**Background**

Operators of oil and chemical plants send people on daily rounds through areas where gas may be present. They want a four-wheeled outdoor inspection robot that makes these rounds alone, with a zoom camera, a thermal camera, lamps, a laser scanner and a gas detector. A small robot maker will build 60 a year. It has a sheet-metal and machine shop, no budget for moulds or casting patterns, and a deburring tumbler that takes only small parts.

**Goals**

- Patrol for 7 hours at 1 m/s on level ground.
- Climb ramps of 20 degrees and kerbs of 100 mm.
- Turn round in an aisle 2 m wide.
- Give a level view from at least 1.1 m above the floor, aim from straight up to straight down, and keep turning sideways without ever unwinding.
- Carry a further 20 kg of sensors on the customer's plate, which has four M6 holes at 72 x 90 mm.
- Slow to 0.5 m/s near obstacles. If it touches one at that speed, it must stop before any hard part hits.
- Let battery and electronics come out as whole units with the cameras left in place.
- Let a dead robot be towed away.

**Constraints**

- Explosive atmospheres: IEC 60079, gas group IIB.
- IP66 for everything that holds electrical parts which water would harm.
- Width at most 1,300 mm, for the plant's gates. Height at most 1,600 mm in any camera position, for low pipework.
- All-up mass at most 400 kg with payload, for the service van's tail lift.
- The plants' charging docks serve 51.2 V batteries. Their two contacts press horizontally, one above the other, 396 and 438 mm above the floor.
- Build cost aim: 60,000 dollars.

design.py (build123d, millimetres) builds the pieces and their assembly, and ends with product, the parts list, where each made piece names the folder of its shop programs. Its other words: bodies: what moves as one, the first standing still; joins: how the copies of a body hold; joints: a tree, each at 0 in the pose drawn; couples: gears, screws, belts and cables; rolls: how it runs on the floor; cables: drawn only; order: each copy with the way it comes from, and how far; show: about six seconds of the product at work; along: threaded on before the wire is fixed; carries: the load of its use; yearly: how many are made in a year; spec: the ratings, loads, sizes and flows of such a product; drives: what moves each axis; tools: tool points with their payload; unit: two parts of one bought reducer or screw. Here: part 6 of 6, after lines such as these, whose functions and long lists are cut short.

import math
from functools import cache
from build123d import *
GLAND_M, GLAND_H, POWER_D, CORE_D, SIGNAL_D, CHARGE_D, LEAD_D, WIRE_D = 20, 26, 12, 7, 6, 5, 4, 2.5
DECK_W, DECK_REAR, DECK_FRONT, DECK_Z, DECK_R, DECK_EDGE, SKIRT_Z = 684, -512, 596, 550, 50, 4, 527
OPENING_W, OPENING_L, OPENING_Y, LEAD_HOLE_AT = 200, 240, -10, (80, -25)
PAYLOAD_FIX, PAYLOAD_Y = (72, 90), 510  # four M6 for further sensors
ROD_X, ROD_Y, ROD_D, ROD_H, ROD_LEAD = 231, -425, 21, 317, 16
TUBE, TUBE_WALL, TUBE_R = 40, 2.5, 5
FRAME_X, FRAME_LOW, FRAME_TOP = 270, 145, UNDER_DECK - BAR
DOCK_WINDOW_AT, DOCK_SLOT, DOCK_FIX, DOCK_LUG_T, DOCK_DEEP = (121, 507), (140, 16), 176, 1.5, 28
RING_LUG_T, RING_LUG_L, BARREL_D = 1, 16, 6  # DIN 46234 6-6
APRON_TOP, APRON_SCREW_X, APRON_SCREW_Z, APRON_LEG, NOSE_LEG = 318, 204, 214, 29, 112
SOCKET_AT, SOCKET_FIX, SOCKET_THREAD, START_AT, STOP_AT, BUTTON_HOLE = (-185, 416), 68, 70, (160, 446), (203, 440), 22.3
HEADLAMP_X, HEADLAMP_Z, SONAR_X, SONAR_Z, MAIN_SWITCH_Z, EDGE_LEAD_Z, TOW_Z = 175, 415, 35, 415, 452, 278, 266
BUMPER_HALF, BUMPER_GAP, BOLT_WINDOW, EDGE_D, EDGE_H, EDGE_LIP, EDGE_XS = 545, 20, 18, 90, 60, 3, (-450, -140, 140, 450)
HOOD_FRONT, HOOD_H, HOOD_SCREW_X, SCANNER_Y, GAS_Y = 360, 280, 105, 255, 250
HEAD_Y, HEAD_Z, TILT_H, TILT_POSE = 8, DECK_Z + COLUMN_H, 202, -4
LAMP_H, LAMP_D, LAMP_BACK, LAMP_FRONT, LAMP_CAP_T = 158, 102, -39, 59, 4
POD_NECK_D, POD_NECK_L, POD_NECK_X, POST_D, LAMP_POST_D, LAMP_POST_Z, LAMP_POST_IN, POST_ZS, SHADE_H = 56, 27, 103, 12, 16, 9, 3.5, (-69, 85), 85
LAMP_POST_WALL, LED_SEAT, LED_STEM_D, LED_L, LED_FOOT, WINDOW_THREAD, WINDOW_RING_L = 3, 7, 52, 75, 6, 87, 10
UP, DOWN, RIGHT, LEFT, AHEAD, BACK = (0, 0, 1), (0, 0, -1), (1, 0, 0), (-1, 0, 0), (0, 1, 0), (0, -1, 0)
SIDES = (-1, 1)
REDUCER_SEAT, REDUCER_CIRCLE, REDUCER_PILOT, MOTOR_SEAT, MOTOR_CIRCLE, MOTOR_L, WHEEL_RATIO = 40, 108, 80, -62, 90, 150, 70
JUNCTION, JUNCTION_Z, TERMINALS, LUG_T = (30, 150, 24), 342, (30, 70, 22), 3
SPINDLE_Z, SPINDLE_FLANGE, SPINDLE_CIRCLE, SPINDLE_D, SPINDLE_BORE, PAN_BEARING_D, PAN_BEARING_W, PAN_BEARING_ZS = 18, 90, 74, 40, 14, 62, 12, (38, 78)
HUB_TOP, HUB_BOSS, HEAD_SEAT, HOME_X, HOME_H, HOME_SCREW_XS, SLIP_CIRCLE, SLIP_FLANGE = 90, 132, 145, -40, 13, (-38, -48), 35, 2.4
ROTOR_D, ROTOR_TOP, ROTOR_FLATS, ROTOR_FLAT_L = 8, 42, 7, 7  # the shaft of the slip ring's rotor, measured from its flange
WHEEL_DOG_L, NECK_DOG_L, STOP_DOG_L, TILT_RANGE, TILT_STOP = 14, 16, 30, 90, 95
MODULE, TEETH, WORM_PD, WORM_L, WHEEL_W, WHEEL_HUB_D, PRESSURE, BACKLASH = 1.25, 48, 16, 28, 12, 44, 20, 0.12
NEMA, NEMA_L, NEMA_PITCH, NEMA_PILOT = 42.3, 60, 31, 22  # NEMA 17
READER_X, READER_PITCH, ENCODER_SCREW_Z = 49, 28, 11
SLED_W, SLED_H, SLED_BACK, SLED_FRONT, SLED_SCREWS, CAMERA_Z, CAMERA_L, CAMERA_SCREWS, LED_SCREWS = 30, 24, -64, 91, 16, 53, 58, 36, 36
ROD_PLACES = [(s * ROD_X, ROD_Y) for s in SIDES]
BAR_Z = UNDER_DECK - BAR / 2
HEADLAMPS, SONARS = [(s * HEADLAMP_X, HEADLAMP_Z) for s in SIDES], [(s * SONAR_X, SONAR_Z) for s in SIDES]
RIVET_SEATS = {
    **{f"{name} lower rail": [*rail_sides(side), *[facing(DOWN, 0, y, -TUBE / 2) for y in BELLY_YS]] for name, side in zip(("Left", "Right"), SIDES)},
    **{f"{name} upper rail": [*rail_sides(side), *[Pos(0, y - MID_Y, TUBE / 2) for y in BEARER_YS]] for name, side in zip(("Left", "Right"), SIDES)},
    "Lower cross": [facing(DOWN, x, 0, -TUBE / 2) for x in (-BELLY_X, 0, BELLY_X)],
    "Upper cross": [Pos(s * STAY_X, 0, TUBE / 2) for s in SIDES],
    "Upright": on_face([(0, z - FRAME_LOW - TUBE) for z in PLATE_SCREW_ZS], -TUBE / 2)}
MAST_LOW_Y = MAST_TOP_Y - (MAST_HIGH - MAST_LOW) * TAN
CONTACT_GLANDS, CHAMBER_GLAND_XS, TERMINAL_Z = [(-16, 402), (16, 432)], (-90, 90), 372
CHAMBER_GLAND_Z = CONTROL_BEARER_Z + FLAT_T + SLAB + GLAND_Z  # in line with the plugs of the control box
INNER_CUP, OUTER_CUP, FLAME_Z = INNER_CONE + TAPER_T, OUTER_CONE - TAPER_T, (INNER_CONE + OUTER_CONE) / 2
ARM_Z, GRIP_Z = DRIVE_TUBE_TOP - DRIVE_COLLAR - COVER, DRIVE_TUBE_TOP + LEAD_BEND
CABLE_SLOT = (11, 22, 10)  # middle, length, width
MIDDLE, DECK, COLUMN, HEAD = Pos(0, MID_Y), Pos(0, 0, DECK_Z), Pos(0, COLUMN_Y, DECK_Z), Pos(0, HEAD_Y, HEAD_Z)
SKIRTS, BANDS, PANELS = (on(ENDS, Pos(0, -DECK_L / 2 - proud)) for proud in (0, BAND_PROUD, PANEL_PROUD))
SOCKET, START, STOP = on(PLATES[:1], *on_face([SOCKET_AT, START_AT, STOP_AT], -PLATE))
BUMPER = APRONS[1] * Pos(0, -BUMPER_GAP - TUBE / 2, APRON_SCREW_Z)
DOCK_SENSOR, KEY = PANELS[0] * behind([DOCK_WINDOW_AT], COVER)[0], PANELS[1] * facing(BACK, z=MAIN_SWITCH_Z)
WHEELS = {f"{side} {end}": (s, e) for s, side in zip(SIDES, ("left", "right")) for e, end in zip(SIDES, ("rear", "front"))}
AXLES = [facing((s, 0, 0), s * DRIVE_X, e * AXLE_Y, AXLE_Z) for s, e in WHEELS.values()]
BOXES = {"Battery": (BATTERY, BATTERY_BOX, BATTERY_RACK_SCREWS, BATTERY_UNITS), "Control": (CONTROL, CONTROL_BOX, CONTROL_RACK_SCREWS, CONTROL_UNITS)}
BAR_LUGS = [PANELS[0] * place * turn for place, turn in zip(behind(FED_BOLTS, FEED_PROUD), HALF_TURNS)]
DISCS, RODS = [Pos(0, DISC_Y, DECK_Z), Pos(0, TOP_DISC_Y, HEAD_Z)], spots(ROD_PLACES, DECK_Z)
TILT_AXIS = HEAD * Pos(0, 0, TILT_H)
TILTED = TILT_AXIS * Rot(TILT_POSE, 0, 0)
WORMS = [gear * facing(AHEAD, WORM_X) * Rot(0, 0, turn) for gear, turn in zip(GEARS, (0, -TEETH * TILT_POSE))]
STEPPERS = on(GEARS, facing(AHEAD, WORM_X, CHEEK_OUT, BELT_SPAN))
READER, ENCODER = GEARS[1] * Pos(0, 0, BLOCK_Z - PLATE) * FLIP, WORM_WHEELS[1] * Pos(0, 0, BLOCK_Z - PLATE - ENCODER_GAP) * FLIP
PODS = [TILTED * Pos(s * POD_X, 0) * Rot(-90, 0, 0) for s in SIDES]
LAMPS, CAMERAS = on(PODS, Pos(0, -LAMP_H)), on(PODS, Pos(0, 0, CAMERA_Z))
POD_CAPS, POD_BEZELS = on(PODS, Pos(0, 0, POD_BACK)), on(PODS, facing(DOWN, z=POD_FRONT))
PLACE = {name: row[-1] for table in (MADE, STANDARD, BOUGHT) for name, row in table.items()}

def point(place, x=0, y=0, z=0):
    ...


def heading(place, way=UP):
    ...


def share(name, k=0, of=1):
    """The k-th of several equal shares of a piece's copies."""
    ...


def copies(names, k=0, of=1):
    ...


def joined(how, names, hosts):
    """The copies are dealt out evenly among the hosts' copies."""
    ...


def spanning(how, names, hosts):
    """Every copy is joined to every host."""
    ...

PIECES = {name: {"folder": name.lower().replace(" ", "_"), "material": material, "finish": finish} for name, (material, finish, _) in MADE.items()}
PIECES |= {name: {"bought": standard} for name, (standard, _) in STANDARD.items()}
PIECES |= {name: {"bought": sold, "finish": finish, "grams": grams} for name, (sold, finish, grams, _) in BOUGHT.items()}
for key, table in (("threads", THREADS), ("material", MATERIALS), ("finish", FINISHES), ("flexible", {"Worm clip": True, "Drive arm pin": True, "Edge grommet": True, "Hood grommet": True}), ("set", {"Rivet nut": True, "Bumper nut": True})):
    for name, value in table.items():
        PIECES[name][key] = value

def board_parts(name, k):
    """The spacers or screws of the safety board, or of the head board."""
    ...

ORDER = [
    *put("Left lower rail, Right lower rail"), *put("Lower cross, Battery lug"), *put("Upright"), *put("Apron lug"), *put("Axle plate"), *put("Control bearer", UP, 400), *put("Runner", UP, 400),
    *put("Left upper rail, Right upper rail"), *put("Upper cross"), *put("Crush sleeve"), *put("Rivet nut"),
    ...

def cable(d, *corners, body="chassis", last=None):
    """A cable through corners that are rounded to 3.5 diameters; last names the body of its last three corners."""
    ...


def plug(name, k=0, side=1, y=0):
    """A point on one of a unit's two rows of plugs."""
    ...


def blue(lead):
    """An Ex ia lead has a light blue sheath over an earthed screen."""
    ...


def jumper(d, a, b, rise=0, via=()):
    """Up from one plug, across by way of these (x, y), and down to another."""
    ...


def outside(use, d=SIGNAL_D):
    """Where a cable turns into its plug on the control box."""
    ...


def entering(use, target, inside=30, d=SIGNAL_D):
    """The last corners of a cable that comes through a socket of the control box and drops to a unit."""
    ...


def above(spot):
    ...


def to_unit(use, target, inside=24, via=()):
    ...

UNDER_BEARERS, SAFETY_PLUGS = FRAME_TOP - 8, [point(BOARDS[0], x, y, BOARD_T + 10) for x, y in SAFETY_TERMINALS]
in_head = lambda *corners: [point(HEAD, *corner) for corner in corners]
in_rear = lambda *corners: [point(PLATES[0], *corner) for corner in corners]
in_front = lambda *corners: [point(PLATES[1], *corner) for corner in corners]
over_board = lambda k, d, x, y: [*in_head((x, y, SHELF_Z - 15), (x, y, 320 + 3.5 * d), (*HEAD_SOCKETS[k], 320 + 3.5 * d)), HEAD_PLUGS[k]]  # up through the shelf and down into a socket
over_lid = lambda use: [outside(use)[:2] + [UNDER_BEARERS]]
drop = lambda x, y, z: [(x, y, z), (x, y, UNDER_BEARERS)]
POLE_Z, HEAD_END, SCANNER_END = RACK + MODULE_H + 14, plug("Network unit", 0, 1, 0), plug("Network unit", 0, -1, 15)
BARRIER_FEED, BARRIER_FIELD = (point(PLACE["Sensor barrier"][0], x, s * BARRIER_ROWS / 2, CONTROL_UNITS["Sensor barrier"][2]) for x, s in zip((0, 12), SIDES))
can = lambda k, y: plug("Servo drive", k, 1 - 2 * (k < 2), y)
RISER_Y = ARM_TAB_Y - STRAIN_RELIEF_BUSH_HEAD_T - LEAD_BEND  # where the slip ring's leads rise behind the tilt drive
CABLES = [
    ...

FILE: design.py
    jumper(LEAD_D, SAFETY_PLUGS[4], plug("Computer", 0, 1, 50)), jumper(LEAD_D, plug("Computer", 0, 1, 0), can(2, -15)),
    jumper(LEAD_D, plug("Head fuse", 0, 1, 15), HEAD_END, via=[(-45, 40)]), jumper(LEAD_D, SAFETY_PLUGS[5], HEAD_END), jumper(LEAD_D, BARRIER_FEED, SAFETY_PLUGS[2], via=[(-105, 42)]),
    *[jumper(LEAD_D, can(a, y), can(b, y), 10, via) for a, b, y, via in ((2, 0, -30, ()), (0, 1, 15, [(-112, 70)]), (1, 3, 25, ()))], jumper(LEAD_D, can(3, -20), HEAD_END),
    jumper(LEAD_D, plug("Computer", 0, 1, 30), plug("Network unit", 0, 1, -15), 10), jumper(LEAD_D, plug("Network unit", 0, 1, 15), plug("Navigation unit", 0, 1, -15)),
    cable(SIGNAL_D, *in_rear((-25, 22, TERMINAL_Z + 7), (-62, 22, TERMINAL_Z + 7), (CHAMBER_GLAND_XS[0], 22, CHAMBER_GLAND_Z)), *to_unit("buttons", SAFETY_PLUGS[1])),
    cable(POWER_D, *in_rear((35, 11, TERMINAL_Z + 7), (CHAMBER_GLAND_XS[1], 9, CHAMBER_GLAND_Z)), *entering("charge", plug("Charge contactor", 0, 1, -20), 35)),
    *[cable(WIRE_D, point(button, -15, 0, -36), *in_rear((x, 31, z), (20, 31, z), (20, 31, TERMINAL_Z), (20, 22, TERMINAL_Z - 7))) for button, x, z in ((START, 120, 446), (STOP, 178, 424))],
    *[cable(CHARGE_D, point(SOCKET, 0, s * 8, -24), *in_rear((SOCKET_AT[0], 42, SOCKET_AT[1] + s * 8), (-130, 42, TERMINAL_Z + s * 7), (-40, 42, TERMINAL_Z + s * 7), (-10, 22, TERMINAL_Z + s * 7))) for s in SIDES],
    *[cable(CHARGE_D, point(lug, RING_LUG_L, 0, BARREL_D / 2), point(PANELS[0], x, 5, z), *in_rear((x, 30, z), (x / 2, 22, TERMINAL_Z + 7))) for (x, z), lug in zip(CONTACT_GLANDS, BAR_LUGS)],
    blue(cable(SIGNAL_D, point(DISCS[0], z=-3), point(DISCS[0], z=-60), *to_unit("rear antenna", plug("Navigation unit", 0, -1, 10)))),
    *[blue(cable(SIGNAL_D, (x, y + 3, DECK_Z - ROD_LEAD), (x, y + 18, DECK_Z - ROD_LEAD), (x - s * 22, y + 47, DECK_Z - ROD_LEAD), (x - s * 40, y + 60, 430), *to_unit(use, plug("Network unit", 0, s, -5), via=[(s * 35, -110)])))
      for s, (x, y), use in zip(SIDES, ROD_PLACES, ("left rod", "right rod"))],
    blue(cable(SIGNAL_D, point(DISCS[1], z=-3), point(DISCS[1], z=-50), (LEAD_HOLE_AT[0], 40, HEAD_Z - 50), (*LEAD_HOLE_AT, DECK_Z + 150), (*LEAD_HOLE_AT, UNDER_BEARERS - 9), (*over_lid("top antenna")[0][:2], UNDER_BEARERS - 9),
          *to_unit("top antenna", plug("Navigation unit", 0, 1, 0), 15))),
    cable(SIGNAL_D, (0, GAS_Y - 54, DECK_Z + 45), (0, 150, DECK_Z + 45), *drop(-50, 85, DECK_Z + 45), *over_lid("gas"), *to_unit("gas", plug("Computer", 0, -1, 10), via=[(-40, 130)])),
    cable(SIGNAL_D, (0, SCANNER_Y, DECK_Z + HOOD_H - 14), (0, SCANNER_Y, DECK_Z + 190), *drop(0, 80, DECK_Z + 150), *over_lid("scanner"), *to_unit("scanner", SCANNER_END)),
    blue(cable(SIGNAL_D, plug("Junction box", 0, 1, 0), *in_front((0, 70, JUNCTION_Z), (135, 120, 420)), *to_unit("sensors", BARRIER_FIELD))),
    *[blue(cable(LEAD_D, point(place, z=-50), *in_front((x, 50, z), (x / 3, 50, JUNCTION_Z - 7), (x / 3, 24, JUNCTION_Z - 7)))) for place, (x, z) in zip(PLACE["Sonar"], SONARS)],
    blue(cable(LEAD_D, point(BUMPER, 0, -TUBE, EDGE_H / 2), point(BUMPER, 0, -TUBE, EDGE_LEAD_Z - APRON_SCREW_Z), *in_front((0, 55, EDGE_LEAD_Z), (25, 55, JUNCTION_Z - 7), (25, 24, JUNCTION_Z - 7)))),
    cable(LEAD_D, point(PLACE["Headlamp"][0], 0, -10, -60), *in_front(*[(x, 30, z - 10) for x, z in HEADLAMPS]), point(PLACE["Headlamp"][1], 0, -10, -60)),
    cable(LEAD_D, point(PLACE["Headlamp"][1], 0, 10, -60), *in_front((HEADLAMP_X, 110, HEADLAMP_Z + 10), (245, 220, HEADLAMP_Z + 10)), *to_unit("headlamps", SAFETY_PLUGS[6], via=[(-40, 100)])),
    blue(cable(LEAD_D, point(DOCK_SENSOR, z=DOCK_DEEP), *[(DOCK_WINDOW_AT[0], y, z) for y, z in ((-468, DOCK_WINDOW_AT[1]), (-452, BAR_Z), (-380, BAR_Z))], (190, -375, FRAME_TOP - TUBE - 4),
               *[(FRAME_X - 5, y, FRAME_TOP - TUBE - 4) for y in (-370, 400)], *in_front((-50, 70, JUNCTION_Z - 7), (-50, 24, JUNCTION_Z - 7)))),
    cable(POWER_D, point(HEAD, z=SPINDLE_Z - SLIP_FLANGE), point(HEAD, z=-110), (0, MAST_LOW_Y - 4, UNDER_BEARERS - 9), (*outside("head", POWER_D)[:2], UNDER_BEARERS - 9), *entering("head", above(plug("Network unit", 0, 2, 30)), 30, POWER_D), HEAD_END),
    cable(SIGNAL_D, *in_head((0, 0, SPINDLE_Z + ROTOR_TOP), (0, 0, GRIP_Z), (0, RISER_Y, GRIP_Z), (13, RISER_Y, 225)), *over_board(0, SIGNAL_D, 13, -44), body="head"),
    cable(LEAD_D, point(STEPPERS[0], 0, 0, -NEMA_L), point(STEPPERS[0], 0, 0, -NEMA_L - 16), *over_board(1, LEAD_D, 22, -44), body="head"),
    cable(LEAD_D, point(STEPPERS[1], NEMA / 2, 0, -50), point(STEPPERS[1], NEMA / 2 + 14, 0, -50), *over_board(2, LEAD_D, 31, -44), body="head"),
    cable(WIRE_D, *in_head((-46, -8, HUB_TOP + 7), (-46, -30, HUB_TOP + 7), (-46, -44, 130), (-46, -44, 268)), *over_board(3, WIRE_D, -53, -6), body="head"),
    cable(WIRE_D, point(READER, READER_X + 8, 0, 5), point(READER, READER_X + 20, 0, 5), *over_board(4, WIRE_D, -53, 6), body="head"),
    *[cable(LEAD_D, *over_board(5 + k, LEAD_D, 20 + 7 * s, 44)[::-1], *in_head((CABLE_SLOT[0] - 3 * s, 0, 272), (CABLE_SLOT[0] - 3 * s, 0, 232)), point(TILTED, CABLE_SLOT[0] - 3 * s), point(PODS[k]),
            point(CAMERAS[k], z=-CAMERA_L / 2), body="head", last="cameras") for k, s in enumerate(SIDES)],
    *[cable(LEAD_D, point(camera, 0, -15, -CAMERA_L / 2), point(frame, 0, -15, LAMP_POST_Z), point(frame, 0, LED_STEM_D / 2 - LAMP_H, LAMP_POST_Z), body="cameras") for frame, camera in zip(PODS, CAMERAS)],
]

TURNING = {"wheel": "Tyre, Rim, Centre cap, Wheel nut, Wheel washer, Wheel stud, Hub, Hub key, Stub key, Axle, Axle nut, Axle washer, Taper cone, Cone spacer, Coupling, Reducer output", "motor": "Servo rotor, Reducer input"}
AXES, LOWER_RAILS, UPPER_RAILS = ("pan", "tilt"), "Left lower rail, Right lower rail", "Left upper rail, Right upper rail"

product = {
    "name": "Four-wheeled explosion-proof inspection robot",
    "yearly": 60,
    "pieces": PIECES,
    "bodies": {
        "chassis": copies("Left lower rail"),
        **{f"{wheel} {part}": copies(names, k, 4) for k, wheel in enumerate(WHEELS) for part, names in TURNING.items()},
        "head": [*copies("Pan hub, Pan outer ring, Pan seal, Hub O-ring, Slip ring rotor, Drive tube, Drive arm, Drive arm pin, Drive arm screw with thread lock, Strain relief, Home sensor, Home screw, Head tube, Head lug, Head shelf, Shelf shim, Shelf screw, Thermal pad, Head flange, Flange screw, Head crown, Head lid, Lid O-ring, Head lid screw, Tilt boss, Tilt outer ring, Tilt seal"),
                 *copies("Tilt bracket, Tilt bracket screw, Worm block, Block screw, Worm outer ring, Motor plate, Motor plate screw, Stepper, Stepper screw, Belt, Encoder reader, Reader screw, Head board"),
                 *board_parts("Board spacer", 1), *board_parts("Board screw", 1)],
        "cameras": [*copies("Tilt shaft, Tilt inner ring, Tilt shim, Tilt circlip, Tilt stop screw, Encoder ring, Encoder set screw, Neck O-ring, Lead bush, Pod neck, Neck set screw, Left pod, Right pod, Pod cap, Pod bezel, Shield post, Sun shield, Sun shield screw"),
                    *copies("Lamp post, Lamp tube, Lamp cap, Lamp bezel, Pod cap O-ring, Pod bezel O-ring, Lamp bezel O-ring, Window ring, Glass window, Germanium window, LED module, LED screw"),
                    *copies("Pod lug, Camera sled, Sled screw, Camera screw, Zoom camera, Thermal camera"), *copies("Worm wheel, Wheel set screw", 1, 2)],
        **{f"{axis} worm": copies("Worm, Worm inner ring, Worm clip, Worm pulley, Worm pulley screw", k, 2) for k, axis in enumerate(AXES)},
        **{f"{axis} motor": copies("Stepper shaft, Motor pulley, Motor pulley screw", k, 2) for k, axis in enumerate(AXES)},
    },
    "joins": [
        *spanning("weld", "Lower cross", LOWER_RAILS), *spanning("weld", "Upper cross", UPPER_RAILS), *spanning("weld", "Runner", "Control bearer"),
        *joined("weld", "Upright, Axle plate, Battery lug", LOWER_RAILS), *joined("weld", "Upright, Axle plate, Crush sleeve", UPPER_RAILS), *joined("weld", "Apron lug", "Lower cross"),
        *[[lug, copies(LOWER_RAILS)[place.position.X > 0], "weld"] for lug, place in share("Apron lug").items()],
        *[[nut, tube, "stake"] for nut, tube in zip(copies("Rivet nut"), [tube for name, seats in RIVET_SEATS.items() for tube in copies(name) for _ in seats])],
        *[[f"Control bearer-{k % 2 + 1}", f"Axle plate-{k + 1}", "weld"] for k in range(4)], *spanning("weld", "Mast foot, Mast cap", "Mast post"),
        *[join for name in BOXES for join in (*spanning("weld", f"{name} floor, {name} flange", f"{name} wall"), [*copies(f"{name} wall"), "weld"])],
        *joined("weld", "Deck skirt", "Deck"), *joined("weld", "Fender skirt", "Right fender, Left fender"), *spanning("weld", "Column top, Right cheek, Left cheek", "Column shell"), *spanning("weld", "Right cheek, Left cheek", "Column top"),
        *joined("weld", "Hood side", "Hood"), *joined("weld", "Band stud", "Band, Front band"), *joined("weld", "Chamber rim", "Wiring chamber"), *joined("stake", "Bumper nut", "Bumper beam"),
        *joined("weld", "Head flange, Head lug, Head crown, Tilt boss", "Head tube"), *joined("weld", "Pod lug, Pod neck, Shield post, Lamp post", "Left pod, Right pod"), *joined("weld", "Lamp post, Lamp cap", "Lamp tube"),
        # The sheet flows into the groove of a clinch nut, and an insert's knurl is spread into the laminate; both are drawn at the size of their holes
        *joined("press", "Baffle nut", "Baffle"), *joined("press", "Deck nut, Payload nut", "Deck"), *joined("press", "Cover nut", "Column cover"), *joined("press", "Shield nut", "Left shield, Right shield"),
        *joined("press", "Bracket nut", "Panel bracket"), *joined("press", "Contact insert, Bar insert", "Contact plate"),
        # Shaft seals are sold 0.2 over their nominal size, at which they are drawn
        *joined("press", "Taper cup, Hub seal", "Carrier"), *joined("press", "Pan outer ring, Pan seal, Drive arm pin", "Pan hub"), *joined("press", "Tilt outer ring, Tilt seal", "Tilt boss"),
        *joined("press", "Taper cone", "Axle"), *joined("press", "Coupling", "Reducer output"), *joined("press", "Pan inner ring", "Spindle"), *joined("press", "Worm inner ring", "Worm"), *joined("press", "Lead bush", "Lamp post"),
        *joined("press", "Tilt inner ring", "Tilt shaft"),  # a push fit on the ground shaft, kept by its circlip
        *joined("press", "Centre cap", "Rim"),  # it clips in with sprung claws
        *joined("glue", "Worm outer ring", "Worm block"), *joined("snap", "Tilt circlip", "Tilt shaft"), *joined("snap", "Strain relief", "Drive arm"), *joined("glue", "Thermal pad", "Head shelf"),
        ["Docking window-1", "Band-1", "glue"], ["Germanium window-1", "Pod bezel-1", "glue"],
        *[[window, bezel, "glue"] for window, bezel in zip(copies("Glass window"), ["Pod bezel-2", *copies("Lamp bezel")])],
    ],
    "joints": [
        *[{"name": f"{wheel} {part}", "type": "hinge", "on": "chassis", "moves": f"{wheel} {part}", "at": point(axle, z=z), "axis": list(RIGHT)}
          for wheel, axle in zip(WHEELS, AXLES) for part, z in (("wheel", FLAME_Z), ("motor", MOTOR_SEAT))],
        {"name": "pan", "type": "hinge", "on": "chassis", "moves": "head", "at": point(HEAD, z=PAN_BEARING_ZS[0]), "axis": list(UP)},
        {"name": "tilt", "type": "hinge", "on": "head", "moves": "cameras", "at": point(TILT_AXIS), "axis": list(RIGHT), "range": [s * TILT_RANGE - TILT_POSE for s in SIDES]},
        *[{"name": f"{axis} {part}", "type": "hinge", "on": "head", "moves": f"{axis} {part}", "at": point(places[k]), "axis": heading(places[k])}
          for k, axis in enumerate(AXES) for part, places in (("worm", WORMS), ("motor", STEPPERS))],
    ],

    "couples": [
        *[{"follows": f"{wheel} motor", "drive": f"{wheel} wheel", "ratio": WHEEL_RATIO, "between": copies("Reducer input, Reducer output", k, 4), "unit": True} for k, wheel in enumerate(WHEELS)],
        *[{"follows": f"{axis} worm", "drive": axis, "ratio": (1 - 2 * k) * TEETH, "between": copies("Worm, Worm wheel", k, 2)} for k, axis in enumerate(AXES)],
        *[{"follows": f"{axis} motor", "drive": f"{axis} worm", "between": copies("Motor pulley, Worm pulley", k, 2), "belt": f"Belt-{k + 1}"} for k, axis in enumerate(AXES)],
    ],
    "drives": [  # wheels: 2.4 N m x 70 x 0.9, held to the reducer's 140. Head: 0.3 N m at speed and 0.45 from rest, x 96 x 0.44
        *[{"joint": f"{wheel} wheel", "by": copies("Servo case, Servo rotor", k, 4), "rated": 140, "peak": 200, "speed": 255, "brake": True} for k, wheel in enumerate(WHEELS)],
        *[{"joint": axis, "by": copies("Stepper, Stepper shaft", k, 2), "rated": 12, "peak": 18, "speed": speed} for k, (axis, speed) in enumerate(zip(AXES, (30, 40)))],
    ],
    "tools": [{"on": "Deck-1", "at": [0, PAYLOAD_Y, DECK_Z], "payload_kg": 20}, {"on": "Zoom camera-1", "at": point(POD_BEZELS[1]), "payload_kg": 0}],
    "rolls": {"along": list(AHEAD), "wheels": [[f"{wheel} wheel", f"Tyre-{k + 1}"] for k, wheel in enumerate(WHEELS)]},
    "carries": [{"on": ["Deck-1"], "newtons": 200}],
    "cables": CABLES,
    "order": ORDER,
    "show": [{"move": {"roll": 1000, "pan": 55, "tilt": 50}, "seconds": 2}, {"light": True, "seconds": 0.5},
             {"move": {"pan": -35, "tilt": -45}, "seconds": 3}, {"move": {"pan": 0, "tilt": 0, "roll": 0}, "seconds": 1.5}],
    "spec": {"size": [1290, 1145, 1425], "grams": 300000, "volts": 51.2, "ip": 66, "run_hours": 7},
}
